Subject: Wearable device for measuring wrist stiffness

Hello,

We are a university motor-control laboratory. We want to know how people stiffen the wrist while they work with their hands. For that we need a forearm-worn perturbator: a device that gives the hand one very short tug, so that we can fit the joint's inertia, viscosity and stiffness from the response. We expect to need about five a year, for ourselves and partner groups, and the first soon.

The tug should carry at least 0.04 N s and be over within 5 ms, with no pull on the hand before or after it. It must repeat on command every 10 s. A session lasts two hours and has up to 200 tugs, with no change of parts or battery. Between tugs the wrist moves freely through the 40 degrees of our task, and fingers and thumb stay usable. For stronger tugs on the bench, we want to bring the moving mass up to 20 g.

It has to fit forearms of 250 to 300 mm girth, and weigh no more than 250 g without our sensors. Moving parts included, it may be 160 mm wide across the arm and stand 80 mm off the skin. It must carry its own supply, at 5 V and no more than 7.5 W.

It is worn with a twin-axis goniometer, whose two blocks are 53 and 63 mm long, 17 mm wide and 10 mm high. They are taped on 88 mm apart, one on each side of the wrist. A radio transmitter for it sits on the upper arm. Please keep clear of both.

The device is used indoors, against bare skin. If its connection to the hand breaks or comes off, nothing may fly loose. The wearer must be able to cut the power and free the hand with the other hand.

Kind regards,
The wrist study group

**Design reasoning**

**1. A tug faster than a small motor**

The tug needs 0.04 N s within 5 ms, which is a mean of 8 N. The obvious layout is a servo that pulls a cord directly. A 9 g servo stalls at 0.25 N m and turns at 600 degrees/s (10.5 rad/s).
- On a 40 mm arm it pulls 6.25 N at most, so 5 ms gives no more than 0.031 N s.
- On a 20 mm arm it moves 1 mm in 5 ms. A cord of 4 N/mm then gives about 0.01 N s.

So energy must be stored slowly and released at once. A coil spring with a slider and latch could do it, but needs a guide, a sear and a drive to cock it. A bowed steel strip is spring, guide and trigger in one: two servos turn its ends until it snaps through, and its middle jerks a slack line tied to the hand.

**2. The bow lies flat over the arm**

The strip's middle sags 59 mm from the line between the servo axes and travels about 119 mm. A bow that snapped toward and away from the arm would break the 80 mm height limit. So the strip stands on edge over a plate, and its middle moves along the forearm, toward the elbow.

The servos hang on either side of a 92 mm wide cuff. Half the cuff, 0.9 mm of clearance and half a servo make 53 mm, hence axes 106 mm apart.

**3. How thick the strip can be**

The strip is hardened spring steel, 190 x 20 x 0.15 mm, with 172 mm between the axes. I estimate its tightest radius before the snap at 14 mm.
- Stress: 210,000 MPa x 0.075 / 14 = 1,125 MPa, against a yield of about 1,440.
- At 0.2 mm it would see 1,500 MPa and yield.
- At 0.1 mm it would store only 30% of the energy.

The estimated release is 0.22 J. If it all goes into the 3.3 g centre fitting and half the 4.5 g strip, the momentum is √(2 x 0.22 x 0.0055) = 0.049 N s. Some stays in the strip, so I expect about 0.047.

**4. Servos, clamps and a quiet return**

The strip's bending moment at 14 mm radius is 1,181 N mm² / 14 mm = 84 N mm. That is a third of the servo's stall torque, and about the most that winding asks. The snap itself may ask 0.2 N m for a moment.

Each end is pinched between two aluminium angles, back to back on a servo horn. Their edges are rounded to R0.5 where the strip bends over them. The strip's only holes lie inside these clamps.

The strip snaps at about 142 degrees. The servos run on to 165, within their range of -12 to 168. They return one after the other, which leads the strip back through an S without a second snap.

**5. No hole in the middle**

A screw through the strip's middle would be simplest. But a hole there roughly doubles 1,125 MPa, well past yield. Instead a stainless post and a cap pinch the strip between rubber liners, with lands at its edges against sliding off. The post has an eye for the line. The cap carries an M2 nut for the bench weights.

**6. Slack line, bare fingers**

The line goes taut at 113 mm of stroke, where the strip's middle comes to rest after the run-on. The strip overshoots, tugs and settles back, which leaves no steady pull. Until then the line is slack: a point 100 mm from the wrist moves 70 mm in 40 degrees, less than 113.

The line ends on a plate in the palm, not on a finger, so no finger joint blurs the measurement. A thumb nut pinches it, sets its length and frees the hand.

**7. A second stop**

Without the line, nothing would arrest the strip in time. A tether of the same cord therefore goes taut at 117 mm, 4 mm after the line. It runs through a bell-mouthed guide in the cuff to a rubber buffer, which absorbs the blow. The guide is rated at 70 N: 70 x 2.5 mm / 10.8 mm³ = 16 MPa at its root. Even if the sharp corner there doubles it, that is below the 45 MPa or so that printed PA12 bears.

**8. Supply and electronics under the plate**

A bare cell would be lighter, but needs its own charger and protection. A bought 2,500 mAh USB power bank has both. Foam pads press it against the plate. The plate is clear, so the charge lamp shows through, and a 13.5 mm hole reaches the button.

The controller lies under the bank. Two stalled servos draw 1.4 A, which leaves 0.1 A for the microcontroller within 7.5 W. A 1.5 A resettable fuse guards the supply, and a servo that draws over 0.5 A for half a second is let go slack. One slide switch cuts servos and controller together.

Servo leads enter the cuff through gaps in its sides. Supply and switch have two- and three-pole plugs, so they can't be swapped. The goniometer keeps its own cables and radio.

**Making five a year**

No piece repays a mould or die.
- Cuff and palm plate: PA12, powder printed. The cuff's hollow rails open into its bay to let powder out.
- Plate: cast acrylic, laser cut.
- Angles: 5052 aluminium, laser cut, bent once, tumbled.
- Strip: laser cut from hard stock along the grain, edges polished, oiled.
- Post: 303 stainless, milled and tapped. Cap: 304, laser cut and countersunk.
- Pads, liners, strap and hook tab: laser cut from sheet and tape. Buffer: cut from FKM tube.
- Controller board: FR4.
- Bought: servos, horns, power bank, switch, connectors, cord, bead, fasteners, skin tape, goniometer set.

**Assembly and service**

1. Fit inserts, switch, controller and pads to the cuff. Thread the tether with its bead and buffer.
2. Screw the servos to the plate, the horns to the servos and the angles to the horns, leaving the foot screws a turn slack.
3. Plug in the leads, lay in the power bank, push in its USB plug, draw the tether through the plate and screw that down.
4. Clamp the post to the flat strip, slide the strip's ends into the angles and tighten.
5. Glue in the arm pad and sew on the strap.
6. Lead the strip to its other bow and tie the tether.
7. On the wearer, lead the strip to its other bow again and set the line just straight in the pose to be tested.

Strip, line and tether are changed every 500 snaps. The tether's buffer is reached only with plate and power bank off.

**Check against the brief**

The model that follows has no guard round the strip yet, and the line's clamp still sits in the palm. It must not be released before both are put right, command and goniometer have their links to the controller, and the matching of the servos is settled.

- Tug of 0.04 N s within 5 ms: to be tested. Estimates are 0.047 N s and 3 ms.
- No pull before or after: to be tested. It depends on the line's setting.
- On command every 10 s: partly met. The moves add up to 515 degrees, or 0.9 s at full speed and 3.4 s at a quarter of it. How the command reaches the controller is open: the model has only a USB port for programming, and a cable or radio link has to be chosen.
- 200 tugs in two hours: the battery is enough, since 4 s at 7.5 W per tug takes 1.7 Wh, and 0.5 W for the controller 1 Wh, of about 9. Strip life is to be tested.
- Free wrist: partly met. For up to 1 s before a tug the wearer must hold the pose set for the line. For up to 2.5 s after a tug, until the servos have run on and the strip has returned, the line can hold the hand back one way; then the slack frees it. At full speed the return would take (515 - 165) / 600 = 0.6 s, if tests show no second snap: is that short enough for the study group? Fingers and thumb: missed. The line's clamp stands about 12 mm off the palm and hinders a full grip. It must leave the palm, and its new place has to be worked out; a longer line may soften the tug, which has to be tested.
- 20 g moving mass: the nut takes it; strength is to be tested.
- Girth of 250 to 300 mm: met. If all 68 mm above the smallest girth, 232 mm, comes off the strap's 115 mm tail, 47 mm still covers the 40 mm hook tab.
- Mass of 250 g: about 200 g by estimate without the guard, to be weighed with it.
- Width of 160 mm: 143 mm swept by the clamps, to be checked once the guard is drawn.
- Height of 80 mm: likewise, with 72.5 mm so far, and about 2 mm more on the largest arm.
- 5 V, 7.5 W: not shown. 5 V x (2 x 0.7 + 0.1) A is just 7.5 W with both servos stalled, which leaves nothing for spread between servos. The peak has to be measured; if it is higher, the controller board needs a current limiter.
- Goniometer: met. The fitting stays over 40 mm short of the forearm block, and the palm plate's hook ends 5.5 mm beside the hand block.
- Transmitter: over 45 mm from the fitting with the arm straight. How near it comes with the elbow bent has to be worked out, with the guard.
- Nothing flies loose: to be tested with the line off.
- Power off and hand free: missed. Slide switch and thumb nut do it, but the switch is safe to reach only once the strip is guarded.
- Bare skin: to be tested over two hours. Foam pad, strap, skin tape and palm plate touch it.

Weak spots:
- The servos must be matched to 1 degree. At 2 degrees the strip's sideways sway may bring it to yield. How they are trimmed, and held to that under load, must be settled before release.
- A line 4 mm too long, a few degrees of wrist, may halve the tug. That leaves 0.024 N s, too little, so a tug may be started only while the goniometer shows the pose set for the line, within a band to be found by test. The model has no link from goniometer to controller for this yet; it must be added along with the command's. The wearer must then hold that pose while the strip is wound through 142 degrees, which takes up to 1 s at a quarter of full speed.
- A bench shot with a weight and no line stays under yield only because the clamps give, so the line stays on.
- The strip's middle passes over the slide switch, where a finger may be. A guard must close off the whole sweep but for a slot that passes the line and no finger, with the switch and the power bank's button worked from outside; about 50 g, 17 mm of width and 5.5 mm of height are left for it. The sweep runs up to 46 mm past the plate, and the guard must close beneath it there too, so it can't simply be lowered on; how it goes on once the tether is tied has to be worked out. So has the slot: over the 40 degrees of the task, the taut line crosses the guard's hand end at places up to 70 x 117 / 330 = 25 mm apart. Whether the line's slack snags in the slot has to be tried out.

design.py (build123d, millimetres) builds the pieces and their assembly, and ends with product, the parts list, where each made piece names the folder of its shop programs. Its other words: bodies: what moves as one, the first standing still; joins: how the copies of a body hold; joints: a tree, each at 0 in the pose drawn; holds_by: the pair that keeps a setting, or hand, or load; springs: their two ends; cables: drawn only; order: each copy with the way it comes from, and how far; show: about six seconds of the product at work; stands: false if it is held, hung or bolted down; mounted: what a wall, door or bench holds; flexes: a piece that bends as the hinge; slings: cloth or cord fast to two bodies; in_place: wound, tied or threaded where it sits; yearly: how many are made in a year; spec: the ratings, loads, sizes and flows of such a product; turn: leaves its place by turning; drives: what moves each axis; tools: tool points with their payload. Part 1 of 2:

FILE: design.py
"""Forearm-worn snap-through perturbator: two servos flip a bowed steel strip, whose middle tugs the hand by a line."""

from math import asin, atan2, cos, degrees, hypot, radians, sin, sqrt

from build123d import *


# The unit is laid out on the plate's front face: X across, Y toward the elbow, Z away from the arm.
PLATE_L, PLATE_W, PLATE_T, PLATE_R = 130, 74, 2, 5
PLATE_SCREWS = [(sx * 41, sy * 33) for sx in (-1, 1) for sy in (-1, 1)]
M2_CLEAR, M2_WIDE, M25_CLEAR = 2.2, 2.4, 2.9  # wide: across a bend, or in a print
NUT_H, LOCK_NUT_H, WASHER_D, WASHER_T = 1.6, 2.2, 5, 0.3  # M2
PRINT_GAP = 0.5
BUTTON_AT, BUTTON_D = (34.5, -2.5), 11.5
FINGER_HOLE = BUTTON_D + 4 * PRINT_GAP  # in the plate, over the button

# 9 g micro servo (SG92R), measured from its output axis and the underside of its lugs
SERVO_SPAN, SERVO_Y = 106, -14
SERVO_L, SERVO_W, SERVO_OFFSET = 23, 12.2, 5.5
SERVO_BACK, SERVO_TOP, SERVO_BOSS = 16, 6.5, 10.2
LUG_L, LUG_T, LUG_PITCH = 32.4, 2.2, 28
SERVO_Z, WINDOW = -PLATE_T - LUG_T, (SERVO_W + 0.4, SERVO_L + 0.4, 0.8)
SERVO_LEAD_Z = -12.5
SPLINE_D, SPLINE_TEETH, SPLINE_TOP = 4.8, 20, 13.2
SERVO_RANGE, RUN_ON = (-12, 168), 165
HORN_TOP, HORN_T, HORN_HUB, HORN_WEB = 15.7, 1.6, 5.1, 0.8
HORN_SCREW_R, HORN_SPARE_R = 13, 7

# Clamp angles, back to back on each horn
ANGLE_T, ANGLE_R, ANGLE_W, ANGLE_FOOT, ANGLE_H, ANGLE_CORNER = 1, 1, 9, 18, 23, 1.5
CLAMP_PITCH = 6
JAW_EXIT = 0.5  # radius of the edges over which the strip bends

# Strip: flat when free; the arcs are those of its relaxed bow, from the middle outward
STRIP_L, STRIP_W, STRIP_T = 190, 20, 0.15
STRIP_FLAT, STRIP_LINK, STRIP_CORNER = 6, 0.5, 3
STRIP_ARCS = [(34, 42), (62, 20), (140, 8)]
STRIP_EXIT = sum(angle for _, angle in STRIP_ARCS)
CLAMP_Z = ANGLE_H - STRIP_W / 2
CLAMP_HOLES = (CLAMP_Z - CLAMP_PITCH / 2, CLAMP_Z + CLAMP_PITCH / 2)

# Centre fitting: a post on the hand side, through whose eye the line is knotted, and a nut on the elbow side for the bench weights
NECK_W, POST_HEAD, POST_DROP, POST_EYE, EYE_BREAK = 2, (5, 3.4), 5.2, 1.4, 0.3
# A hole would crack the strip where it bends most, so the post's foot and a cap lie across it and pinch it between rubber liners
POST_L, POST_W, POST_T, POST_R, POST_PITCH = 28, 4, 1.5, 0.8, 24.4
POST_SEAT, POST_GAP = STRIP_W + 0.4, 1
LINER = (18.5, POST_W, 0.5)  # 40 Shore A; they press with about 90 N, and stay clear of the strip's edges
CAP_SCREW_D, CAP_SCREW_L, CAP_CLEAR, CAP_SINK, CAP_PROUD = 1.6, 4, 1.8, 3, 0.25  # ISO 7046 M1.6 x 4

# USB power bank, measured from the middle of its back; its face bears on the plate
BANK_L, BANK_W, BANK_H, BANK_R, BANK_EDGE = 92, 58, 13, 6, 2.5
BANK_Z = -PLATE_T - BANK_H
BANK_SEAM, BUTTON_T, KEY_TRAVEL = 3, 2, 0.25
USB_SOCKET = (14, 13.1, 5.7)  # USB type A receptacle
USB_SHELL = (17, 12, 4.5)  # USB type A plug
USB_MOUTH_X, USB_Y, USB_Z, USB_DEPTH, USB_TAIL = -45.5, 3, 7, 8.5, 6
USB_PINS = (3.5, 1, -1, -3.5)
CHARGE_Y, CHARGE_Z, CHARGE_PORT = 17.5, 9, (7.5, 2.5)  # USB micro-B
LAMP_X = -41

# Cuff, measured from the face of its rails
CUFF_L, CUFF_W, CUFF_H, CUFF_R, CUFF_WALL = BANK_L, PLATE_W, 38, 3, 1.4
LEDGE_Z, BAY_MOUTH = -BANK_H - PRINT_GAP, (70, 50)
BANK_PAD, BANK_PAD_R, PAD_SEAT = (30, 7, 1.5), 1, 0.5  # foam, squeezed by a third
LEDGE_PAD_X, LEDGE_PAD_Y, RAIL_PAD_X, RIB_X, RIB_W = 39.5, -8, 20, 30, 6
ARM_R, ARM_DEPTH = 37, 69
PAD_T, PAD_W, PAD_ARC = 3, 70, 74
INSERT_HOLE, INSERT_L = 3.5, 4  # the hole that the stock M2.5 insert asks for, 0.5 under its knurl
WIRE_GAP_Y, WIRE_GAP = 16.5, (15, 9.5)
STRAP_W, STRAP_T, STRAP_Y = 25, 1.5, 4
STRAP_TAIL, HOOK_L, HOOK_T = 164, 40, 1  # degrees laid back, for forearms of 230 to 340 round, and the hook tab
BAR_X, BAR_DEPTH, BAR_D = 41, 34.5, 6.5
SLOT_W, SLOT_X, SLOT_DEPTH = 27, 34.5, 28
SWITCH_X, SWITCH_DEPTH, SWITCH_PITCH, SWITCH_TRAVEL = -5, 19, 17, 3
SWITCH_BODY, SWITCH_EAR, SWITCH_TAGS, KNOB_W, KNOB_H = (12, 6, 6), 2, 4, 2.4, 7.4

# Controller board in the cuff's bay
CONTROL_L, CONTROL_W, CONTROL_T, CONTROL_R, CONTROL_DEPTH = 52, 48, 1.6, 2, 25.4
CONTROL_SCREWS = [(sx * 22.5, sy * 20.5) for sx in (-1, 1) for sy in (-1, 1)]
CONTROL_CLEAR, CONTROL_PILOT = 2.6, 1.7
PROGRAM_PORT, PROGRAM_DEPTH = (13, 11), 18.5  # for a USB mini-B plug
HEADER_X, HEADER_Y, HEADER_PITCH, SERVO_PLUG_L = 19, 12.5, 2.54, 14
HEADER_FACE = 1.5 + HEADER_PITCH
PH_X, PH_PITCH, PH_MOUTH, PH_H, PH_PLUG_OUT = 19.5, 2, 6.25, 4.8, 2
SUPPLY_POLES, SUPPLY_Y, SWITCH_POLES, SWITCH_Y = 2, -4, 3, -5  # the switch's plug is too wide for the supply's socket

# Measuring chain. Each part stands along the arm, with its outer face toward its own -x.
BLOCK_W, BLOCK_H, FOREARM_BLOCK_L, HAND_BLOCK_L = 17, 10, 53, 63
GUARD_D, GUARD_R, GUARD_BEND, GUARD_END, GUARD_SEAT = 3.3, 400, 10, 9, 6
COLLAR_D, COLLAR_L = 5.5, 8
LEAD_D, LEAD_PITCH = 3.6, 8
TAPE_T = 0.3
ADAPTER = (9, 18, 28)
PLUG_PITCH, PLUG_GAP, PLUG_L, SOCKET_D, SOCKET_L = 9.2, 3, 21, 6, 8
TRANSMITTER, NOSE_L, BOOT_L = (13, 27, 48), 12, 6
CABLE_D = 3

# Pull line
LINE_D = 0.5
TAUT = 113  # of the strip's stroke, where its middle comes to rest once the servos have run on: the line takes up here

# Tether of the same line, from the post to a rubber buffer in the cuff's hand-side rail; it stops the strip if the pull line doesn't
TETHERED = 117
GUIDE_AT, GUIDE_D, GUIDE_H, GUIDE_BORE, GUIDE_MOUTH = (0, -32), 4.8, PLATE_T + 0.5, 1.2, 1.6  # its bell-mouthed guide, which stands through the plate
GUIDE_HOLE = GUIDE_D + 2 * PRINT_GAP  # in the plate
BUFFER_D, BUFFER_BORE, BUFFER_L = 4, 2, 7  # FKM of 60 Shore A, which hardly rebounds
BEAD_T, BEAD_BORE, STOPPER_D, HITCH_D = 1, 1, 1.8, 1.2  # the bead behind the buffer, and the knots at bead and post
BUFFER_POCKET = (BUFFER_D + 2 * PRINT_GAP, 10.2)
TETHER_BIGHT = [(15, 42), (15, -132)]  # its slack, which hangs round the post's end

# Palm plate, from the back of the hand, with X toward the palm, Y toward the little finger and Z toward the elbow
HAND_T, HAND_EDGE = 32, 46  # printed for each wearer, 3 under the hand's thickness, so that it springs on
PALM_W, PALM_T, PALM_R, PALM_L, PALM_BACK, PALM_Z = 22, 2, 6, 58, 16, -45
PALM_TAPE = (50, 20)
BOSS_Y, BOSS_D, BOSS_H = 8, 9, 1.5  # for the line's clamp
HEAD_SINK = (4.5, 1.8)  # keeps the head of the clamp's screw off the skin

GRIP = 0.02  # by which the contacts of a plug and its socket press on each other

ON_FLOOR = (Align.CENTER, Align.CENTER, Align.MIN)
HANGING = (Align.CENTER, Align.CENTER, Align.MAX)


# Bands (strip, strap, pad, palm plate) follow a course along their centre line:
# a number is a straight, (radius, angle) a bend, to the left if the angle is positive.
def walk(start, heading, course):
    """Place and heading at the start and after each stretch of a course."""
    stations = [(Vector(start), heading)]
    for move in course:
        at, way = stations[-1]
        radius, angle = move if isinstance(move, tuple) else (0, 0)
        chord = 2 * radius * sin(radians(abs(angle) / 2)) if angle else move
        stations.append((at + Vector(chord, 0).rotate(Axis.Z, way + angle / 2), way + angle))
    return stations


def run_length(course):
    return sum(move[0] * radians(abs(move[1])) if isinstance(move, tuple) else move for move in course)


def lead_in(end, heading, course):
    """Where and how a course must start so as to reach end with that heading."""
    back = [(move[0], -move[1]) if isinstance(move, tuple) else move for move in reversed(course)]
    start, way = walk(end, heading + 180, back)[-1]
    return start, way - 180


def band_section(start, heading, course, thickness):
    stations = walk(start, heading, course)
    with BuildSketch(mode=Mode.PRIVATE) as section:
        with BuildLine():
            edges = [[at + Vector(0, side * thickness / 2).rotate(Axis.Z, way) for at, way in stations] for side in (-1, 1)]
            for edge in edges:
                for move, (_, way), a, b in zip(course, stations, edge, edge[1:]):
                    if isinstance(move, tuple):
                        TangentArc(a, b, tangent=Vector(1, 0).rotate(Axis.Z, way))
                    else:
                        Line(a, b)
            Line(edges[0][0], edges[1][0])
            Line(edges[0][-1], edges[1][-1])
        make_face()
    return section.sketch


def strip_course():
    """The strip's course, its sag below the servo axes, and the tail beyond each axis."""
    bow = [STRIP_ARCS[0], STRIP_LINK, STRIP_ARCS[1], STRIP_LINK, STRIP_ARCS[2]]
    bow_end = walk((STRIP_FLAT / 2, 0), 0, bow)[-1][0]
    to_axis = (SERVO_SPAN / 2 - bow_end.X) / cos(radians(STRIP_EXIT))
    leg = (STRIP_L - STRIP_FLAT) / 2 - run_length(bow)
    return [leg, *bow[::-1], STRIP_FLAT, *bow, leg], bow_end.Y + to_axis * sin(radians(STRIP_EXIT)), leg - to_axis


def closing(fold, ease, layer, close=25):
    """The slant that brings a band from a fold of that radius back onto itself, and the length that this takes."""
    slant = (fold * (1 + cos(radians(close))) - ease * (1 - cos(radians(close))) - layer) / sin(radians(close))
    return close, slant, (fold + ease) * sin(radians(close)) + slant * cos(radians(close))


def strap_band():
    """The strap about the arm's axis, loops outward: sewn round the outer bar, drawn round the inner one and laid back over its own loops."""
    arm, bar, rise = ARM_R + STRAP_T / 2, (BAR_D + STRAP_T) / 2, ARM_DEPTH - BAR_DEPTH
    reach, slope = hypot(BAR_X, rise), degrees(atan2(rise, BAR_X))
    going, coming = slope + degrees(asin((arm - bar) / reach)), -slope - degrees(asin((arm + bar) / reach))
    outer_run, inner_run = sqrt(reach**2 - (arm - bar) ** 2), sqrt(reach**2 - (arm + bar) ** 2)
    ease, lap, layer = 10, 12, STRAP_T + HOOK_T
    close, slant, _ = closing(bar, ease, STRAP_T + 0.1)
    sewn = [lap, (ease, close), slant, (bar, -180 - close), outer_run]
    close, slant, fold = closing(bar, ease, layer)
    free = [inner_run, (bar, 180 + close), slant, (ease, -close), inner_run - fold, (arm + layer, STRAP_TAIL)]
    return *lead_in(Vector(0, arm).rotate(Axis.Z, going), going, sewn), [*sewn, (arm, coming - going), *free]


def hook_band():
    """The hook tab, sewn on the looped face of the strap's end, so that it lies between the two layers with its hooks inward."""
    radius, end = ARM_R + STRAP_T + HOOK_T / 2, walk(*STRAP_BAND)[-1][1]
    arc = degrees(HOOK_L / radius)
    return Vector(0, -radius).rotate(Axis.Z, end - arc), end - arc, [(radius, arc)]


STRIP_COURSE, STRIP_SAG, STRIP_TAIL = strip_course()
STRIP_BAND = (*lead_in((-SERVO_SPAN / 2, 0), -STRIP_EXIT, [STRIP_TAIL]), STRIP_COURSE)
STRAP_BAND = strap_band()
HOOK_BAND = hook_band()
PAD_BAND = (Vector(0, -ARM_R - PAD_T / 2).rotate(Axis.Z, -PAD_ARC / 2), -PAD_ARC / 2, [(ARM_R + PAD_T / 2, PAD_ARC)])
PALM_TURN_Y = HAND_EDGE - HAND_T / 2
PALM_BAND = (Vector(-PALM_T / 2, PALM_TURN_Y - PALM_BACK), 90, [PALM_BACK, ((HAND_T + PALM_T) / 2, -180), PALM_L])

# The line's clamp, from the top of the palm plate's boss: a washer and a lock nut hold the screw, and a thumb nut pinches the line between two more washers
LINE_HEAD_Z = HEAD_SINK[1] - PALM_T - BOSS_H
LINE_SEAT = LOCK_NUT_H + 2 * WASHER_T
LINE_WASHERS = (0, LINE_SEAT - WASHER_T, LINE_SEAT + LINE_D)

# Two pads on the ledges press the power bank against the plate, and two on the hand-side rail against the other rail's ribs
BANK_PADS = [*[Pos(side * LEDGE_PAD_X, LEDGE_PAD_Y, LEDGE_Z - PAD_SEAT) * Rot(0, 0, 90) for side in (-1, 1)],
             *[Pos(side * RAIL_PAD_X, -BANK_W / 2 - PRINT_GAP - PAD_SEAT, -BANK_H / 2) * Rot(-90, 0, 0) for side in (-1, 1)]]
SERVO_WINDOWS = [(side * SERVO_SPAN / 2, SERVO_Y - SERVO_OFFSET) for side in (-1, 1)]
LUG_SCREWS = [(x, y + end * LUG_PITCH / 2) for x, y in SERVO_WINDOWS for end in (-1, 1)]
FOOT_HOLES = [r - STRIP_T / 2 for r in (HORN_SPARE_R, HORN_SCREW_R)]
CAP_SCREWS = [side * POST_PITCH / 2 for side in (-1, 1)]


# Made pieces
def make_plate():
    with BuildPart() as plate:
        with BuildSketch():
            RectangleRounded(PLATE_L, PLATE_W, PLATE_R)
            with Locations(*SERVO_WINDOWS):
                RectangleRounded(*WINDOW, mode=Mode.SUBTRACT)
        extrude(amount=-PLATE_T)
        with Locations(*PLATE_SCREWS):
            Hole(M25_CLEAR / 2)
        with Locations(*LUG_SCREWS):
            Hole(M2_CLEAR / 2)
        with Locations(BUTTON_AT):
            Hole(FINGER_HOLE / 2)
        with Locations(GUIDE_AT):
            Hole(GUIDE_HOLE / 2)
    return plate.part


def make_cuff():
    wall, hollow_r = CUFF_WALL, ARM_R + PAD_T
    on_arm = Pos(0, 0, -ARM_DEPTH) * Rot(90, 0, 0)
    tips = [(side * CUFF_L / 2, STRAP_Y, -CUFF_H) for side in (-1, 1)]
    slot_l, slot_h = 2 * (CUFF_L / 2 - SLOT_X), CUFF_H - SLOT_DEPTH

    # Controller bay, which runs on under the ledge and up into both rails
    with BuildPart() as bay:
        with BuildSketch(Plane.XY.offset(LEDGE_Z - wall)):
            RectangleRounded(CUFF_L - 2 * wall, CUFF_W - 2 * wall, CUFF_R - wall)
        extrude(amount=-(CUFF_H + LEDGE_Z - 2 * wall))
        with BuildSketch(Plane.XY.offset(LEDGE_Z)):
            RectangleRounded(*BAY_MOUTH, 2)
        extrude(amount=-wall)
        rail_in, rail_out = BANK_W / 2 + PRINT_GAP + wall, CUFF_W / 2 - wall
        with BuildSketch(Plane.XY.offset(-wall)):
            with GridLocations(0, rail_in + rail_out, 1, 2):
                RectangleRounded(2 * PLATE_SCREWS[-1][0] - 2 * INSERT_HOLE - 2, rail_out - rail_in, 1)
        extrude(amount=LEDGE_Z)
        with Locations(GUIDE_AT):
            Box(BUFFER_POCKET[0] + 2 * wall, CUFF_W - BANK_W, -LEDGE_Z, align=HANGING, mode=Mode.SUBTRACT)
        with Locations(on_arm):
            Cylinder(hollow_r + wall, CUFF_W, mode=Mode.SUBTRACT)
        with Locations(*tips):
            Box(slot_l + 2 * wall, SLOT_W + 2 * wall, slot_h + wall, align=ON_FLOOR, mode=Mode.SUBTRACT)
        with Locations(*[(x, y, -CONTROL_DEPTH) for x, y in CONTROL_SCREWS]):
            Cylinder(2.75, CUFF_H, align=HANGING, mode=Mode.SUBTRACT)

    with BuildPart() as cuff:
        with BuildSketch():
            RectangleRounded(CUFF_L, CUFF_W, CUFF_R)
        extrude(amount=-CUFF_H)
        fillet(cuff.faces().sort_by(Axis.Z)[0].edges(), 1.5)
        with Locations(on_arm):
            Cylinder(hollow_r, CUFF_W, mode=Mode.SUBTRACT)

        # Bed for the power bank; the rails' ends hook round its corners
        with BuildSketch():
            RectangleRounded(BANK_L + 2 * PRINT_GAP, BANK_W + 2 * PRINT_GAP, BANK_R + PRINT_GAP)
            Rectangle(CUFF_L + 2, BANK_W - 4)
        extrude(amount=LEDGE_Z, mode=Mode.SUBTRACT)
        add(bay.part, mode=Mode.SUBTRACT)

        # Seats for its pads, and two ribs with a lead-in on the elbow-side rail
        with Locations(*BANK_PADS):
            Box(BANK_PAD[0] + PRINT_GAP, BANK_PAD[1] + PRINT_GAP, PAD_SEAT, align=ON_FLOOR, mode=Mode.SUBTRACT)
        with BuildSketch(Plane.YZ.offset(-RIB_X), Plane.YZ.offset(RIB_X)):
            crest, root = BANK_W / 2, BANK_W / 2 + PRINT_GAP
            Polygon((crest, LEDGE_Z), (root, LEDGE_Z), (root, -1), (crest, -3), align=None)
        extrude(amount=RIB_W / 2, both=True)

        # The tether's guide, and under it the buffer's pocket, which the power bank shuts
        with Locations(GUIDE_AT):
            Cylinder(GUIDE_D / 2, GUIDE_H, align=ON_FLOOR)
        with Locations((*GUIDE_AT, GUIDE_H)):
            Hole(GUIDE_BORE / 2, GUIDE_H + wall)
        fillet(cuff.faces().sort_by(Axis.Z)[-1].inner_wires().edges(), GUIDE_MOUTH)
        with BuildSketch(Plane.XY.offset(-wall)):
            with Locations(GUIDE_AT):
                Circle(BUFFER_POCKET[0] / 2)
                Rectangle(BUFFER_POCKET[0], BUFFER_POCKET[0], align=(Align.CENTER, Align.MIN))
        extrude(amount=-BUFFER_POCKET[1], mode=Mode.SUBTRACT)

        # A gap in each side for the leads
        with BuildSketch(Plane.YZ):
            with Locations((WIRE_GAP_Y, LEDGE_Z)):
                RectangleRounded(WIRE_GAP[0], 2 * WIRE_GAP[1], 2)
        extrude(amount=CUFF_L / 2, both=True, mode=Mode.SUBTRACT)

        # Strap slots, each with a round bar
        with Locations(*tips):
            Box(slot_l, SLOT_W, slot_h, align=ON_FLOOR, mode=Mode.SUBTRACT)
        with Locations(*[Pos(side * BAR_X, STRAP_Y, -BAR_DEPTH) * Rot(90, 0, 0) for side in (-1, 1)]):
            Cylinder(BAR_D / 2, SLOT_W + wall)

        # Slide switch in the elbow end
        with BuildSketch(Plane.XZ.offset(-CUFF_W / 2)):
            with Locations((SWITCH_X, -SWITCH_DEPTH)):
                RectangleRounded(KNOB_W + SWITCH_TRAVEL + 1, KNOB_W + 1, 0.5)
                with GridLocations(SWITCH_PITCH, 0, 2, 1):
                    Circle(M2_WIDE / 2)
        extrude(amount=wall, mode=Mode.SUBTRACT)

        # Port to the microcontroller's USB socket, through the hand end and its ledge
        with BuildSketch(Plane.XZ.offset(CUFF_W / 2)):
            with Locations((0, -PROGRAM_DEPTH)):
                RectangleRounded(*PROGRAM_PORT, 0.5)
        extrude(amount=(CONTROL_W - CUFF_W) / 2, mode=Mode.SUBTRACT)

        with Locations(*PLATE_SCREWS):
            CounterSinkHole(INSERT_HOLE / 2, INSERT_HOLE / 2 + 0.3, INSERT_L + 1.5, 90)
        with Locations(*[(x, y, -CONTROL_DEPTH) for x, y in CONTROL_SCREWS]):
            Cylinder(CONTROL_PILOT / 2, 6.5, align=HANGING, mode=Mode.SUBTRACT)
    return cuff.part


def make_controller_board():
    with BuildPart() as board:
        with BuildSketch():
            RectangleRounded(CONTROL_L, CONTROL_W, CONTROL_R)
            with Locations(*CONTROL_SCREWS):
                Circle(CONTROL_CLEAR / 2, mode=Mode.SUBTRACT)
        extrude(amount=CONTROL_T)
    return board.part


def make_bank_pad():
    with BuildPart() as pad:
        with BuildSketch():
            RectangleRounded(*BANK_PAD[:2], BANK_PAD_R)
        extrude(amount=BANK_PAD[2])
    return pad.part


def make_angle():
    with BuildPart() as angle:
        with BuildSketch(Plane.XZ) as section:
            Polygon((0, 0), (ANGLE_FOOT, 0), (ANGLE_FOOT, ANGLE_T), (ANGLE_T, ANGLE_T), (ANGLE_T, ANGLE_H), (0, ANGLE_H), align=None)
            fillet(section.vertices().sort_by_distance((ANGLE_T, ANGLE_T))[0], ANGLE_R)
            fillet(section.vertices().sort_by_distance((0, 0))[0], ANGLE_R + ANGLE_T)
        extrude(amount=ANGLE_W / 2, both=True)
        tips = angle.edges().filter_by(Axis.Z).group_by(Axis.X)[-1] + angle.edges().filter_by(Axis.X).group_by(Axis.Z)[-1]
        fillet(tips, ANGLE_CORNER)
        fillet(angle.faces().sort_by(Axis.X)[0].edges().filter_by(Axis.Z), JAW_EXIT)
        with Locations(*[(x, 0, ANGLE_T) for x in FOOT_HOLES]):
            Hole(M2_WIDE / 2, ANGLE_T)
        with Locations(*[Pos(ANGLE_T, 0, z) * Rot(0, 90, 0) for z in CLAMP_HOLES]):
            Hole(M2_WIDE / 2, ANGLE_T)
    return angle.part


def make_strip():
    section = band_section(*STRIP_BAND, STRIP_T)
    with BuildPart() as strip:
        extrude(section, amount=STRIP_W / 2, both=True)
        fillet(strip.edges().sort_by(SortBy.LENGTH)[:4], STRIP_CORNER)
        clamps = [Pos(side * SERVO_SPAN / 2, 0, z - CLAMP_Z) * Rot(0, 0, side * STRIP_EXIT) for side in (-1, 1) for z in CLAMP_HOLES]
        with Locations(*clamps):
            Cylinder(M2_CLEAR / 2, 1, rotation=(90, 0, 0), mode=Mode.SUBTRACT)
    return strip.part


def post_outline():
    """X across the strip and Y toward the elbow, from the liner's seat: the foot with a land at each end, the neck and the head."""
    with BuildSketch(mode=Mode.PRIVATE) as outline:
        with Locations((0, -POST_T)):
            Rectangle(POST_L, POST_T + POST_GAP, align=(Align.CENTER, Align.MIN))
        Rectangle(POST_SEAT, POST_GAP, align=(Align.CENTER, Align.MIN), mode=Mode.SUBTRACT)
        Rectangle(NECK_W, POST_DROP, align=(Align.CENTER, Align.MAX))
        with Locations((0, -POST_DROP)):
            SlotOverall(*POST_HEAD)
        fillet([v for v in outline.vertices() if abs(v.Y) < 0.01 or abs(abs(v.X) - NECK_W / 2) < 0.01], POST_R)
    return outline.sketch


def make_line_post():
    outline = post_outline()
    with BuildPart() as post:
        extrude(outline, amount=POST_W / 2, both=True)
        with Locations(*[(0, -POST_T, side * (POST_W + NECK_W) / 2) for side in (-1, 1)]):
            Box(POST_L, 2 * POST_DROP, POST_W, align=(Align.CENTER, Align.MAX, Align.CENTER), mode=Mode.SUBTRACT)
        with Locations(*[Pos(0, -POST_DROP) * Rot(turn, 0, 0) * Pos(0, 0, NECK_W / 2) for turn in (0, 180)]):
            CounterSinkHole(POST_EYE / 2, POST_EYE / 2 + EYE_BREAK, NECK_W, 90)
        with Locations(*[Pos(x, POST_GAP) * Rot(-90, 0, 0) for x in CAP_SCREWS]):
            Hole(CAP_SCREW_D / 2, POST_GAP + POST_T)
    return post.part


def make_post_cap():
    with BuildPart() as cap:
        with BuildSketch():
            RectangleRounded(POST_L, POST_W, POST_R)
            Circle(M2_CLEAR / 2, mode=Mode.SUBTRACT)
        extrude(amount=POST_T)
        with Locations(*[(x, 0, POST_T) for x in CAP_SCREWS]):
            CounterSinkHole(CAP_CLEAR / 2, CAP_SINK / 2, POST_T, 90)
    return cap.part


def make_post_liner():
    with BuildPart() as liner:
        Box(*LINER, align=ON_FLOOR)
    return liner.part


def make_tether_buffer():
    with BuildPart() as buffer:
        Cylinder(BUFFER_D / 2, BUFFER_L, align=HANGING)
        Hole(BUFFER_BORE / 2)
    return buffer.part


def make_arm_pad():
    section = band_section(*PAD_BAND, PAD_T)
    with BuildPart() as pad:
        extrude(section, amount=PAD_W / 2, both=True)
    return pad.part


def make_strap():
    section = band_section(*STRAP_BAND, STRAP_T)
    with BuildPart() as strap:
        extrude(section, amount=STRAP_W / 2, both=True)
    return strap.part


def make_hook_tab():
    section = band_section(*HOOK_BAND, HOOK_T)
    with BuildPart() as tab:
        extrude(section, amount=STRAP_W / 2, both=True)
    return tab.part


def make_palm_plate():
    # It lies across the palm between the ball of the thumb and the knuckles' crease, and hooks round the little-finger edge
    section = band_section(*PALM_BAND, PALM_T)
    with BuildPart() as plate:
        extrude(section, amount=PALM_W / 2, both=True)
        corners = plate.edges().filter_by(Axis.X).sort_by(Axis.Y)[:4]
        fillet(corners, PALM_R)
        fillet([e for e in plate.edges() if e.length > PALM_T + 0.1 and (abs(e.center().Z) > 0.1 or abs(e.length - PALM_W) > 0.1)], PALM_T / 4)

        # Boss of the line's clamp, whose screw goes in from the skin side
        with Locations(Pos(HAND_T + PALM_T, BOSS_Y) * Rot(0, 90, 0)):
            Cylinder(BOSS_D / 2, BOSS_H, align=ON_FLOOR)
        fillet(plate.faces().sort_by(Axis.X)[-1].edges(), PALM_T / 4)
        with Locations(Pos(HAND_T, BOSS_Y) * Rot(0, -90, 0)):
            CounterBoreHole(M2_WIDE / 2, HEAD_SINK[0] / 2, HEAD_SINK[1], PALM_T + BOSS_H)
    return plate.part


# Bought pieces
def spline_section():
    with BuildSketch(mode=Mode.PRIVATE) as spline:
        Polygon(*[Vector(SPLINE_D / 2 - 0.25 * (k % 2), 0).rotate(Axis.Z, k * 180 / SPLINE_TEETH) for k in range(2 * SPLINE_TEETH)], align=None)
    return spline.sketch


def make_servo():
    with BuildPart() as servo:
        with BuildSketch(Plane.XY.offset(-SERVO_BACK)):
            with Locations((0, -SERVO_OFFSET)):
                RectangleRounded(SERVO_W, SERVO_L, 0.8)
        extrude(amount=SERVO_BACK + SERVO_TOP)
        with BuildSketch():
            with Locations((0, -SERVO_OFFSET)):
                RectangleRounded(SERVO_W, LUG_L, 0.8)
                with GridLocations(0, LUG_PITCH, 1, 2):
                    Circle(M2_CLEAR / 2, mode=Mode.SUBTRACT)
                with GridLocations(0, LUG_L, 1, 2):
                    Rectangle(1.1, LUG_L - LUG_PITCH, mode=Mode.SUBTRACT)
        extrude(amount=LUG_T)

        # Gear cap: bosses over the output gear and the gear pin
        with BuildSketch(Plane.XY.offset(SERVO_TOP)):
            Circle(5.8)
            with Locations((0, -6)):
                Circle(2.8)
        extrude(amount=SERVO_BOSS - SERVO_TOP)
        chamfer(servo.faces().sort_by(Axis.Z)[-1].edges(), 0.3)
        with Locations((0, 0, SERVO_BOSS)):
            Hole(SPLINE_D / 2 + 0.05, 6)

        # Seams of gear cap and bottom cover, the four case screws and the lead's outlet
        with BuildSketch(Plane.XY.offset(-0.6), Plane.XY.offset(4.5 - SERVO_BACK)):
            with Locations((0, -SERVO_OFFSET)):
                Rectangle(SERVO_W + 1, SERVO_L + 1)
                RectangleRounded(SERVO_W - 0.4, SERVO_L - 0.4, 0.6, mode=Mode.SUBTRACT)
        extrude(amount=0.25, mode=Mode.SUBTRACT)
        with BuildSketch(Plane.XY.offset(-SERVO_BACK)):
            with Locations((0, -SERVO_OFFSET)):
                with GridLocations(SERVO_W - 3.2, SERVO_L - 3.2, 2, 2):
                    Circle(1.1)
        extrude(amount=0.8, mode=Mode.SUBTRACT)
        with Locations((0, SERVO_L / 2 - SERVO_OFFSET, SERVO_LEAD_Z)):
            Box(4, 3, 1.4, mode=Mode.SUBTRACT)
    return servo.part


def make_servo_output():
    spline = spline_section()
    with BuildPart() as output:
        with Locations((0, 0, SERVO_BOSS - 6)):
            Cylinder(SPLINE_D / 2, 6.2, align=ON_FLOOR)
        with BuildSketch(Plane.XY.offset(SERVO_BOSS)):
            add(spline)
        extrude(amount=SPLINE_TOP - SERVO_BOSS)
        with Locations((0, 0, SPLINE_TOP)):
            Hole(1, 5.5)
    return output.part


def make_horn():
    spline = spline_section()
    socket_z = SPLINE_TOP - HORN_TOP
    with BuildPart() as horn:
        with BuildSketch():
            Polygon((HORN_SCREW_R, -2.6), (HORN_SCREW_R, 2.6), (0, 3.4), (-HORN_SCREW_R, 2.6), (-HORN_SCREW_R, -2.6), (0, -3.4), align=None)
            with GridLocations(2 * HORN_SCREW_R, 0, 2, 1):
                Circle(2.6)
                Circle(M2_CLEAR / 2, mode=Mode.SUBTRACT)
            with Locations(*[(side * r, 0) for side in (-1, 1) for r in (HORN_SPARE_R - 2, HORN_SPARE_R, HORN_SPARE_R + 2)]):
                Circle(0.5, mode=Mode.SUBTRACT)
        extrude(amount=-HORN_T)
        Cylinder(3.6, HORN_HUB, align=HANGING)
        CounterBoreHole(M2_CLEAR / 2, 2.3, -socket_z - HORN_WEB)
        with BuildSketch(Plane.XY.offset(socket_z)):
            add(spline)
        extrude(amount=-HORN_HUB, mode=Mode.SUBTRACT)
    return horn.part


def make_screw(d, length, head_d, head_h, point=0.0):
    """Cross-recessed pan head screw; a tapping screw has a point."""
    tip_l, tip_r = (point, 0.1 * d) if point else (0.12 * d, 0.38 * d)
    with BuildPart() as screw:
        with BuildSketch(Plane.XZ):
            with BuildLine():
                Polyline((0.29 * head_d, head_h), (0, head_h), (0, -length), (tip_r, -length), (d / 2, tip_l - length), (d / 2, 0),
                         (head_d / 2, 0), (head_d / 2, 0.42 * head_h))
                TangentArc((head_d / 2, 0.42 * head_h), (0.29 * head_d, head_h), tangent=(0, 1))
            make_face()
        revolve(axis=Axis.Z)
        with BuildSketch(Plane.XY.offset(head_h)):
            Rectangle(0.5 * head_d, 0.12 * head_d)
            Rectangle(0.12 * head_d, 0.5 * head_d)
        extrude(amount=-0.6 * head_h, mode=Mode.SUBTRACT)
    return screw.part


def make_plate_screw():
    # ISO 4762 M2.5 x 6
    with BuildPart() as screw:
        Cylinder(2.25, 2.5, align=ON_FLOOR)
        Cylinder(1.25, 6, align=HANGING)
        rims = screw.edges().filter_by(GeomType.CIRCLE).sort_by(Axis.Z)
        chamfer([rims[0], rims[-1]], 0.25)
        with BuildSketch(Plane.XY.offset(2.5)):
            RegularPolygon(1, 6, major_radius=False)
        extrude(amount=-1.3, mode=Mode.SUBTRACT)
    return screw.part


def make_nut():
    # ISO 4032 M2
    with BuildPart() as nut:
        with BuildSketch(Plane.XZ):
            Polygon((1, 0), (2, 0), (2.4, 0.25), (2.4, NUT_H - 0.25), (2, NUT_H), (1, NUT_H), align=None)
        revolve(axis=Axis.Z)
        with BuildSketch():
            RegularPolygon(2, 6, major_radius=False)
        extrude(amount=NUT_H, mode=Mode.INTERSECT)
    return nut.part


def make_lock_nut():
    # ISO 10511 M2
    hexagon = make_nut()
    with BuildPart() as nut:
        add(hexagon)
        with Locations((0, 0, NUT_H)):
            Cone(1.9, 1.6, LOCK_NUT_H - NUT_H, align=ON_FLOOR)
            Hole(1)
    return nut.part


def make_thumb_nut():
    # DIN 466 M2
    with BuildPart() as nut:
        with BuildSketch(Plane.XZ):
            Polygon((1, 0), (2, 0), (2, 2.6), (4, 2.6), (4, 4.6), (1, 4.6), align=None)
        revolve(axis=Axis.Z)
    return nut.part


def make_washer():
    # ISO 7089 M2
    with BuildPart() as washer:
        Cylinder(WASHER_D / 2, WASHER_T, align=ON_FLOOR)
        Hole(M2_CLEAR / 2)
    return washer.part


def make_tether_bead():
    with BuildPart() as bead:
        Cylinder(BUFFER_D / 2, BEAD_T, align=HANGING)
        Hole(BEAD_BORE / 2)
    return bead.part


def make_tether():
    r = LINE_D / 2
    eye = Vector(SERVO_Y - STRIP_SAG - POST_GAP / 2 - POST_DROP - GUIDE_AT[1], CUFF_WALL + PLATE_T + SERVO_Z + HORN_TOP + CLAMP_Z)
    loop = (POST_HEAD[0] / 2 - POST_EYE / 2 + LINE_D + 0.05, NECK_W + LINE_D + 0.1)
    loop_at = eye - Vector(0, POST_EYE / 2 - r + loop[0] / 2)
    hitch = loop_at - Vector(0, loop[0] / 2 + HITCH_D / 2 - r)
    stopper = Vector(0, -BUFFER_L - BEAD_T - sqrt(STOPPER_D**2 - BEAD_BORE**2) / 2)
    guided = [CUFF_WALL + GUIDE_H - GUIDE_MOUTH - stopper.Y, (GUIDE_MOUTH + GUIDE_BORE / 2, 90)]
    rest = hitch - walk(stopper, 90, [*guided, *TETHER_BIGHT])[-1][0]
    course = [*guided, -rest.X, *TETHER_BIGHT, rest.Y]
    stations = walk(stopper, 90, course)
    with BuildPart() as tether:
        with BuildLine() as run:
            for move, (a, heading), (b, _) in zip(course, stations, stations[1:]):
                if isinstance(move, tuple):
                    TangentArc(a, b, tangent=Vector(1, 0).rotate(Axis.Z, heading))
                else:
                    Line(a, b)
        with BuildSketch(Plane(stopper, z_dir=(0, 1, 0))):
            Circle(r)
        sweep(path=run.line)

        # Loop through the post's eye, round the end of its head
        with BuildSketch(Plane.YZ.shift_origin((0, loop_at.Y, 0)).offset(loop_at.X), mode=Mode.PRIVATE) as ring:
            RectangleRounded(*loop, 0.4)
        with BuildSketch(Plane(loop_at + Vector(0, loop[0] / 2), z_dir=(0, 0, 1))):
            Circle(r)
        sweep(path=ring.sketch.wire())
        with Locations(hitch):
            Sphere(HITCH_D / 2)
        with Locations(stopper):
            Sphere(STOPPER_D / 2)
    return tether.part


def make_cap_screw():
    # ISO 7046 M1.6 x 4, with the origin where its cone ends
    r, head_r, tip = CAP_SCREW_D / 2, CAP_SINK / 2, CAP_PROUD - CAP_SCREW_L
    with BuildPart() as screw:
        with BuildSketch(Plane.XZ):
            Polygon((0, CAP_PROUD), (0, tip), (r - 0.2, tip), (r, tip + 0.2), (r, r - head_r), (head_r, 0), (head_r, CAP_PROUD), align=None)
        revolve(axis=Axis.Z)
        with BuildSketch(Plane.XY.offset(CAP_PROUD)):
            Rectangle(1.6, 0.4)
            Rectangle(0.4, 1.6)
        extrude(amount=-0.7, mode=Mode.SUBTRACT)
    return screw.part


def make_square_nut():
    # DIN 562 M2; the servo's case keeps it from turning
    with BuildPart() as nut:
        Box(4, 4, 1.2, align=ON_FLOOR)
        with Locations((0, 0, 1.2)):
            Hole(1)
    return nut.part


def make_insert():
    with BuildPart() as insert:
        Cylinder(INSERT_HOLE / 2, INSERT_L, align=HANGING)
        Hole(1.25)
    return insert.part


def make_power_bank():
    with BuildPart() as bank:
        with BuildSketch() as outline:
            RectangleRounded(BANK_L, BANK_W, BANK_R)
        extrude(amount=BANK_H)
        fillet(bank.edges().filter_by(Plane.XY), BANK_EDGE)

        # Seam between its shells
        with BuildSketch(Plane.XY.offset(BANK_SEAM)):
            add(outline.sketch_local)
            offset(amount=-0.25, mode=Mode.SUBTRACT)
        extrude(amount=0.25, mode=Mode.SUBTRACT)

        # Outlet, shut in behind its window, and charging port with its tongue
        with BuildSketch(Plane.YZ.offset(USB_MOUTH_X)):
            with Locations((USB_Y, USB_Z)):
                RectangleRounded(*USB_SOCKET[1:], 0.6)
        extrude(amount=USB_SOCKET[0], mode=Mode.SUBTRACT)
        with BuildSketch(Plane.YZ.offset(-BANK_L / 2)):
            with Locations((USB_Y, USB_Z)):
                RectangleRounded(USB_SHELL[1] + 0.4, USB_SHELL[2] + 0.4, 0.3)
            with Locations((CHARGE_Y, CHARGE_Z)):
                RectangleRounded(*CHARGE_PORT, 0.8)
                Rectangle(5, 0.6, mode=Mode.SUBTRACT)
        extrude(amount=4, mode=Mode.SUBTRACT)

        # Window of the charge lamp, and the button's well
        with BuildSketch(Plane.XY.offset(BANK_H)):
            with Locations((LAMP_X, CHARGE_Y)):
                SlotOverall(3.5, 1, rotation=90)
        extrude(amount=-0.3, mode=Mode.SUBTRACT)
        with Locations((*BUTTON_AT, BANK_H)):
            Hole(BUTTON_D / 2 + 0.1, BUTTON_T + KEY_TRAVEL)
    return bank.part


def make_button():
    with BuildPart() as button:
        Cylinder(BUTTON_D / 2, BUTTON_T, align=HANGING)
        fillet(button.edges().sort_by(Axis.Z)[-1], 0.4)
    return button.part


def make_usb_socket():
    # The power bank's USB type A receptacle; its mouth lies at x = 0
    length, width, height = USB_SOCKET
    with BuildPart() as socket:
        with BuildSketch(Plane.YZ):
            with Locations((0, height / 2)):
                RectangleRounded(width, height, 0.6)
        extrude(amount=length)
        with BuildSketch(Plane.YZ):
            with Locations((0, height / 2)):
                Rectangle(USB_SHELL[1] + 0.1, USB_SHELL[2] + 0.1)
                # Four springs hold the plug's shell
                with GridLocations(6, USB_SHELL[2] + 0.1, 2, 2):
                    Rectangle(2, 0.1 + GRIP, mode=Mode.SUBTRACT)
            with Locations((0, height / 2 + 0.95)):
                Rectangle(11.1, 1.8, mode=Mode.SUBTRACT)
        extrude(amount=USB_DEPTH, mode=Mode.SUBTRACT)
    return socket.part


def make_usb_plug():
    # Bare USB type A plug with solder tags; its tip lies at x = 0
    length, width, height = USB_SHELL
    insulator = make_usb_insulator()
    with BuildPart() as plug:
        with BuildSketch(Plane.YZ):
            RectangleRounded(width, height, 0.5)
        extrude(amount=-length)
        with BuildSketch(Plane.YZ):
            with Locations((0, 0.95)):
                Rectangle(11.3, 2)
        extrude(amount=-USB_DEPTH - 0.2, mode=Mode.SUBTRACT)
        add(insulator, mode=Mode.SUBTRACT)

        # Dimples that stake the insulator
        with BuildSketch(Plane.XY.offset(height / 2)):
            with Locations((2.5 - length, 0)):
                with GridLocations(0, 5, 1, 2):
                    Rectangle(1.4, 1)
        extrude(amount=-0.25, mode=Mode.SUBTRACT)
    return plug.part


def make_usb_insulator():
    with BuildPart() as insulator:
        with Locations((-USB_SHELL[0], 0, 0)):
            Box(USB_TAIL - 2, USB_SHELL[1] - 1, 2.4, align=(Align.MAX, Align.CENTER, Align.CENTER))
            Box(1, USB_SHELL[1] - 1, 2.4, align=(Align.MIN, Align.CENTER, Align.CENTER))

        # Its body, behind the shell's folded end
        with Locations((1 - USB_SHELL[0], 0, 0)):
            Box(6, USB_SHELL[1] - 1, USB_SHELL[2] - 1, align=(Align.MIN, Align.CENTER, Align.CENTER))
        with Locations(*[(-USB_SHELL[0], y, 1.2) for y in USB_PINS]):
            Box(USB_TAIL, 1, 0.6, align=(Align.MAX, Align.CENTER, Align.CENTER))
    return insulator.part


def make_slide_switch():
    with BuildPart() as switch:
        Box(*SWITCH_BODY, align=HANGING)
        with BuildSketch():
            RectangleRounded(SWITCH_PITCH + 5, SWITCH_BODY[1], 1)
            with GridLocations(SWITCH_PITCH, 0, 2, 1):
                Circle(1, mode=Mode.SUBTRACT)
        extrude(amount=-SWITCH_EAR)
        Box(KNOB_W + SWITCH_TRAVEL, KNOB_W + 0.1, 3, align=HANGING, mode=Mode.SUBTRACT)
        with Locations((0, 0, -SWITCH_BODY[2])):
            with GridLocations(SWITCH_TAGS, 0, 3, 1):
                Box(0.6, 1.8, 2.5, align=HANGING)
    return switch.part


def make_switch_knob():
    with BuildPart() as knob:
        with Locations((0, 0, -3)):
            Box(KNOB_W, KNOB_W, KNOB_H + 3, align=ON_FLOOR)
        chamfer(knob.faces().sort_by(Axis.Z)[-1].edges(), 0.3)
    return knob.part


def make_servo_header():
    # Right-angle header, three pins on 2.54 mm, with the origin on its middle pad
    with BuildPart() as header:
        with Locations((HEADER_FACE, 0, 0)):
            Box(HEADER_PITCH, 3 * HEADER_PITCH, HEADER_PITCH, align=(Align.MAX, Align.CENTER, Align.MIN))
        with GridLocations(0, HEADER_PITCH, 1, 3):
            Box(0.64, 0.64, HEADER_PITCH / 2 + 0.32, align=ON_FLOOR)
            with Locations((0, 0, HEADER_PITCH / 2)):
                Box(HEADER_FACE + 6, 0.64, 0.64, align=(Align.MIN, Align.CENTER, Align.CENTER))
    return header.part


def make_servo_plug():
    # JR plug; its two chamfered edges show which way round it goes
    with BuildPart() as plug:
        with Locations((HEADER_FACE, 0, 0)):
            Box(SERVO_PLUG_L, 7.8, HEADER_PITCH, align=(Align.MIN, Align.CENTER, Align.MIN))
        chamfer(plug.edges().filter_by(Axis.X).group_by(Axis.Z)[-1], 0.6)
        with BuildSketch(Plane.YZ.offset(HEADER_FACE)):
            with Locations((0, HEADER_PITCH / 2)):
                with GridLocations(HEADER_PITCH, 0, 3, 1):
                    Rectangle(0.64 - GRIP, 0.64 - GRIP)
        extrude(amount=7, mode=Mode.SUBTRACT)
    return plug.part


def ph_section(poles, over=0.0):
    with BuildSketch(mode=Mode.PRIVATE) as section:
        with Locations((0, PH_H / 2)):
            Rectangle(poles * PH_PITCH + 0.8 + over, 3.4 + over)
        with Locations((0, PH_H - 0.5)):
            Rectangle((poles - 1) * PH_PITCH - 0.6, 1)
    return section.sketch


def ph_socket(poles):
    """JST PH, side entry, with the origin in the middle of its pads."""
    section = ph_section(poles)
    with BuildPart(mode=Mode.PRIVATE) as socket:
        with Locations((PH_MOUTH, 0, 0)):
            Box(7.6, poles * PH_PITCH + 1.9, PH_H, align=(Align.MAX, Align.CENTER, Align.MIN))
        with BuildSketch(Plane.YZ.offset(PH_MOUTH)):
            add(section)
        extrude(amount=-4.8, mode=Mode.SUBTRACT)
    return socket.part


def ph_plug(poles):
    section = ph_section(poles, GRIP)
    with BuildPart(mode=Mode.PRIVATE) as plug:
        with BuildSketch(Plane.YZ.offset(PH_MOUTH)):
            add(section)
        extrude(amount=-4.8)
        with Locations((PH_MOUTH, 0, 0.3)):
            Box(PH_PLUG_OUT, poles * PH_PITCH + 1.8, PH_H - 0.3, align=(Align.MIN, Align.CENTER, Align.MIN))
    return plug.part


def make_supply_socket():
    return ph_socket(SUPPLY_POLES)


def make_supply_plug():
    return ph_plug(SUPPLY_POLES)

def make_switch_socket():
    return ph_socket(SWITCH_POLES)


def make_switch_plug():
    return ph_plug(SWITCH_POLES)


def goniometer_block(length, blend):
    """An end block from z = 0 to length, flat on its skin side."""
    with BuildPart(mode=Mode.PRIVATE) as block:
        Box(BLOCK_H, BLOCK_W, length, align=ON_FLOOR)
        fillet(block.edges().filter_by(Axis.Z).group_by(Axis.X)[0], 1.5)
        fillet(block.edges().filter_by(Plane.XY), blend)
    return block.part


def make_forearm_block():
    blank = goniometer_block(FOREARM_BLOCK_L, 1.2)
    with BuildPart() as block:
        add(blank)
        Cylinder(GUARD_D / 2, GUARD_SEAT, align=ON_FLOOR, mode=Mode.SUBTRACT)
        with Locations(*[(0, side * LEAD_PITCH / 2, FOREARM_BLOCK_L) for side in (-1, 1)]):
            Hole(LEAD_D / 2 + 0.05, 4)
    return block.part


def make_hand_block():
    blank = goniometer_block(HAND_BLOCK_L, 0.4)
    with BuildPart() as block:
        with Locations((0, 0, -HAND_BLOCK_L)):
            add(blank)
        Hole(GUARD_D / 2, GUARD_SEAT)
    return block.part


def make_guard_collar():
    with BuildPart() as collar:
        Cylinder(COLLAR_D / 2, COLLAR_L, align=HANGING)
        chamfer(collar.edges().sort_by(Axis.Z)[0], 0.5)
        Hole(GUARD_D / 2)
    return collar.part


GUARD_COURSE = [GUARD_SEAT + GUARD_END, (GUARD_R, GUARD_BEND), GUARD_END, GUARD_SEAT]
GUARD_STATIONS = [(at.X, at.Y) for at, _ in walk((0, GUARD_SEAT), -90, GUARD_COURSE)]


def make_guard_spring():
    with BuildPart() as spring:
        with BuildLine(Plane.XZ) as path:
            Line(*GUARD_STATIONS[:2])
            TangentArc(*GUARD_STATIONS[1:3], tangent=(0, -1))
            Line(GUARD_STATIONS[2], GUARD_STATIONS[-1])
        with BuildSketch(Plane.XY.offset(GUARD_SEAT)):
            Circle(GUARD_D / 2)
            Circle(GUARD_D / 2 - 0.4, mode=Mode.SUBTRACT)
        sweep(path=path.line)
    return spring.part


def make_tape(width, length):
    with BuildPart() as tape:
        Box(TAPE_T, width, length, align=(Align.MIN, Align.CENTER, Align.CENTER))
    return tape.part


def make_adapter():
    thick, width, length = ADAPTER
    with BuildPart() as adapter:
        with BuildSketch(Plane.YZ) as outline:
            Rectangle(width, length, align=(Align.CENTER, Align.MIN))
            fillet(outline.vertices().group_by(Axis.Y)[-1], 4)
            fillet(outline.vertices().group_by(Axis.Y)[0], 1)
        extrude(amount=thick / 2, both=True)
        chamfer(adapter.edges().filter_by(Plane.YZ), 0.5)

        # Cover seam and four screw pockets
        with BuildSketch(Plane.YZ.offset(-1.5)):
            add(outline.sketch_local)
            offset(amount=-0.3, mode=Mode.SUBTRACT)
        extrude(amount=0.3, mode=Mode.SUBTRACT)
        with BuildSketch(Plane.YZ.offset(-thick / 2)):
            with Locations((0, length / 2)):
                with GridLocations(width - 6, length - 6, 2, 2):
                    Circle(0.9)
        extrude(amount=1.2, mode=Mode.SUBTRACT)

        # Two sockets below, the cable's boot above
        with GridLocations(0, PLUG_PITCH, 1, 2):
            Cylinder(SOCKET_D / 2, SOCKET_L, align=HANGING)
        with Locations((0, 0, length)):
            Cylinder(2.2, 3, align=ON_FLOOR)
    return adapter.part


def make_sensor_plug():
    # Four-pole snap-in plug: latch ring, barrel and cable nut
    with BuildPart() as plug:
        with BuildSketch(Plane.XZ):
            Polygon((0, PLUG_GAP - SOCKET_L), (0, -PLUG_L), (4.1, -PLUG_L), (4.5, 0.4 - PLUG_L), (4.5, 4.5 - PLUG_L), (3.6, 6.5 - PLUG_L),
                    (3.6, -3.4), (4.2, -3), (4.2, -0.4), (3.8, 0), (SOCKET_D / 2, 0), (SOCKET_D / 2, PLUG_GAP - SOCKET_L), align=None)
        revolve(axis=Axis.Z)

        # Notches between the latch's lobes, and flutes on the cable nut
        with PolarLocations(4.2, 6):
            Box(1, 1.2, 3.4, align=HANGING, mode=Mode.SUBTRACT)
        with Locations((0, 0, -PLUG_L)):
            with PolarLocations(5.4, 8):
                Cylinder(1.2, 6.5, align=ON_FLOOR, mode=Mode.SUBTRACT)
    return plug.part


CONTACTS = [Pos(x, -TRANSMITTER[1] / 2, TRANSMITTER[2] - 6.5) for x in (0.5, 3)]


def make_charging_contact():
    with BuildPart() as contact:
        Box(1.4, 0.6, 5, align=(Align.CENTER, Align.MIN, Align.CENTER))
        with Locations((0, 0.6, 0)):
            Box(1.4, 0.4, 6, align=(Align.CENTER, Align.MIN, Align.CENTER))
    return contact.part


def make_transmitter():
    thick, width, length = TRANSMITTER
    contact = make_charging_contact()
    with BuildPart() as transmitter:
        with BuildSketch(Plane.YZ) as outline:
            half = [(6.5, 0), (8.5, NOSE_L - 2), (width / 2, NOSE_L + 1), (width / 2, length - 3), (width / 2 - 4, length)]
            Polygon(*half, *[(-y, z) for y, z in reversed(half)], align=None)
            fillet(outline.vertices(), 2)
        extrude(amount=thick / 2, both=True)
        fillet(transmitter.faces().sort_by(Axis.X)[0].edges(), 1.5)

        # Seam, lamp window, key, pin holes, cover notch and charging contacts
        with BuildSketch(Plane.YZ.offset(thick / 2 - 1.8)):
            add(outline.sketch_local)
            offset(amount=-0.25, mode=Mode.SUBTRACT)
        extrude(amount=0.3, mode=Mode.SUBTRACT)
        with BuildSketch(Plane.YZ.offset(-thick / 2)):
            with Locations((-1.5, NOSE_L + 6.5)):
                RectangleRounded(7, 3, 0.5, rotation=-40)
            with Locations((8, length - 17.5)):
                SlotOverall(5, 2.6, rotation=90)
            with Locations((4, NOSE_L + 10), (2.5, length - 3)):
                Circle(0.7)
            with Locations((-4, length - 3)):
                RectangleRounded(3, 2, 0.5)
        extrude(amount=0.6, mode=Mode.SUBTRACT)
        with Locations(*CONTACTS):
            add(contact, mode=Mode.SUBTRACT)
        Cone(2.4, 3, BOOT_L, align=HANGING)
    return transmitter.part


# Places, about the middle of the plate: x across, y into the arm, z toward the elbow
def worn(x, y, z, forward, inward, twist=0):
    """A part on the skin, its lower end leaning forward and inward, turned about its length."""
    return Pos(x, y, z) * Rot(-forward, 0, 0) * Rot(0, -inward, 0) * Rot(0, 0, twist)


GONIOMETER = worn(-22.5, 33, -181.5, 9, 5)
HAND_END = Pos(GUARD_STATIONS[3][0], 0, GUARD_STATIONS[3][1]) * Rot(0, -GUARD_BEND, 0) * Rot(0, 0, -29)
PLATE_Z = -(GONIOMETER * HAND_END * make_hand_block()).bounding_box().min.Z

MIDDLE = Pos(0, 0, PLATE_Z)
FACE = MIDDLE * Rot(90, 0, 0)
CUFF_AT = FACE * Pos(0, 0, -PLATE_T)
ARM_AT = MIDDLE * Pos(0, PLATE_T + ARM_DEPTH, 0)
BUFFER_AT = CUFF_AT * Pos(*GUIDE_AT, -CUFF_WALL)
MOUTH_AT = CUFF_AT * Pos(*GUIDE_AT, GUIDE_H)
BANK_AT = FACE * Pos(0, 0, BANK_Z)
KEY_AT = BANK_AT * Pos(*BUTTON_AT, BANK_H)
USB_PLUG_AT = BANK_AT * Pos(USB_MOUTH_X + USB_DEPTH, USB_Y, USB_Z)
CONTROL_TOP = CUFF_AT * Pos(0, 0, CONTROL_T - CONTROL_DEPTH)
HEADERS_AT = [CONTROL_TOP * Pos(side * HEADER_X, HEADER_Y) * Rot(0, 0, 90 - side * 90) for side in (-1, 1)]
SUPPLY_SOCKET_AT = CONTROL_TOP * Pos(-PH_X, SUPPLY_Y) * Rot(0, 0, 180)
SWITCH_SOCKET_AT = CONTROL_TOP * Pos(PH_X, SWITCH_Y)
SWITCH_AT = CUFF_AT * Pos(SWITCH_X, CUFF_W / 2 - CUFF_WALL, -SWITCH_DEPTH) * Rot(-90, 0, 0)
SERVOS_AT = [FACE * Pos(side * SERVO_SPAN / 2, SERVO_Y, SERVO_Z) for side in (-1, 1)]
OUTPUTS_AT = [place * Rot(0, 0, 90 + side * STRIP_EXIT) for place, side in zip(SERVOS_AT, (-1, 1))]
HORNS_AT = [place * Pos(0, 0, HORN_TOP) for place in OUTPUTS_AT]  # +x of each points into the bow
FEET_AT = [place * Rot(0, 0, turn) for place in HORNS_AT for turn in (0, 180)]
STRIP_AT = FACE * Pos(0, SERVO_Y, SERVO_Z + HORN_TOP + CLAMP_Z)
APEX_AT = STRIP_AT * Pos(0, -STRIP_SAG) * Rot(0, 90, 0)  # x across the strip, y toward the elbow
POST_AT = APEX_AT * Pos(0, -POST_GAP / 2)
CAP_AT = POST_AT * Pos(0, POST_GAP) * Rot(-90, 0, 0)
GONIOMETER_AT = MIDDLE * GONIOMETER
FOREARM_BLOCK_AT = GONIOMETER_AT * Rot(0, 0, -10)
HAND_BLOCK_AT = GONIOMETER_AT * HAND_END
ADAPTER_AT = MIDDLE * worn(-39, 67, -45, 0, -4, 15)
PLUGS_AT = [ADAPTER_AT * Pos(0, side * PLUG_PITCH / 2, -PLUG_GAP) for side in (-1, 1)]
TRANSMITTER_AT = MIDDLE * worn(-39.5, 66, 105.5, 0, 5, 19)
PALM_AT = HAND_BLOCK_AT * Pos(BLOCK_H / 2, 0, PALM_Z)
BOSS_AT = PALM_AT * Pos(HAND_T + PALM_T + BOSS_H, BOSS_Y) * Rot(0, 90, 0)  # x toward the fingers, z out of the palm


if __name__ == "__main__":
    servo, output, horn, angle, nut, square_nut = make_servo(), make_servo_output(), make_horn(), make_angle(), make_nut(), make_square_nut()
    header, servo_plug, liner, cap_screw = make_servo_header(), make_servo_plug(), make_post_liner(), make_cap_screw()
    insert, sensor_plug, contact, block_tape = make_insert(), make_sensor_plug(), make_charging_contact(), make_tape(15, 50)
    plate_screw, lug_screw, short_screw = make_plate_screw(), make_screw(2, 6, 4, 1.6), make_screw(2, 4, 4, 1.6)
    horn_screw, clamp_screw = make_screw(2, 5, 4, 1.6), make_screw(2, 8, 4, 1.6)
    board_screw, washer, bank_pad = make_screw(2.2, 6.5, 4.2, 1.8, 1.76), make_washer(), make_bank_pad()
    flip, jaw = Rot(180, 0, 0), STRIP_T / 2 + ANGLE_T

    assembly = Compound(children=[
        CUFF_AT * make_cuff(),  # Cuff-1
        *[CUFF_AT * Pos(x, y) * insert for x, y in PLATE_SCREWS],  # Insert
        ARM_AT * make_arm_pad(),  # Arm pad-1
        ARM_AT * Pos(0, 0, STRAP_Y) * make_strap(),  # Strap-1
        ARM_AT * Pos(0, 0, STRAP_Y) * make_hook_tab(),  # Hook tab-1
        SWITCH_AT * make_slide_switch(),  # Slide switch-1
        SWITCH_AT * Pos(-SWITCH_TRAVEL / 2, 0) * make_switch_knob(),  # Switch knob-1
        *[SWITCH_AT * Pos(side * SWITCH_PITCH / 2, 0, CUFF_WALL) * short_screw for side in (-1, 1)],  # Switch screw
        CONTROL_TOP * Pos(0, 0, -CONTROL_T) * make_controller_board(),  # Controller board-1
        *[CONTROL_TOP * Pos(x, y) * board_screw for x, y in CONTROL_SCREWS],  # Board screw
        *[place * header for place in HEADERS_AT],  # Servo header
        *[place * servo_plug for place in HEADERS_AT],  # Servo plug
        SUPPLY_SOCKET_AT * make_supply_socket(),  # Supply socket-1
        SUPPLY_SOCKET_AT * make_supply_plug(),  # Supply plug-1
        SWITCH_SOCKET_AT * make_switch_socket(),  # Switch socket-1
        SWITCH_SOCKET_AT * make_switch_plug(),  # Switch plug-1
        *[CUFF_AT * place * bank_pad for place in BANK_PADS],  # Bank pad
        BANK_AT * make_power_bank(),  # Power bank-1
        BANK_AT * Pos(USB_MOUTH_X, USB_Y, USB_Z - USB_SOCKET[2] / 2) * make_usb_socket(),  # USB socket-1
        KEY_AT * make_button(),  # Button-1
        USB_PLUG_AT * make_usb_plug(),  # USB plug-1
        USB_PLUG_AT * make_usb_insulator(),  # USB insulator-1
        FACE * make_plate(),  # Plate-1
        *[FACE * Pos(x, y) * plate_screw for x, y in PLATE_SCREWS],  # Plate screw
        *[place * servo for place in SERVOS_AT],  # Servo
        *[FACE * Pos(x, y) * lug_screw for x, y in LUG_SCREWS],  # Lug screw
        *[FACE * Pos(x, y, SERVO_Z) * flip * square_nut for x, y in LUG_SCREWS],  # Lug nut
        *[place * output for place in OUTPUTS_AT],  # Servo output
        *[place * horn for place in HORNS_AT],  # Horn
        *[place * Pos(0, 0, SPLINE_TOP + HORN_WEB) * horn_screw for place in OUTPUTS_AT],  # Horn screw
        *[place * Pos(STRIP_T / 2, 0) * angle for place in FEET_AT],  # Angle
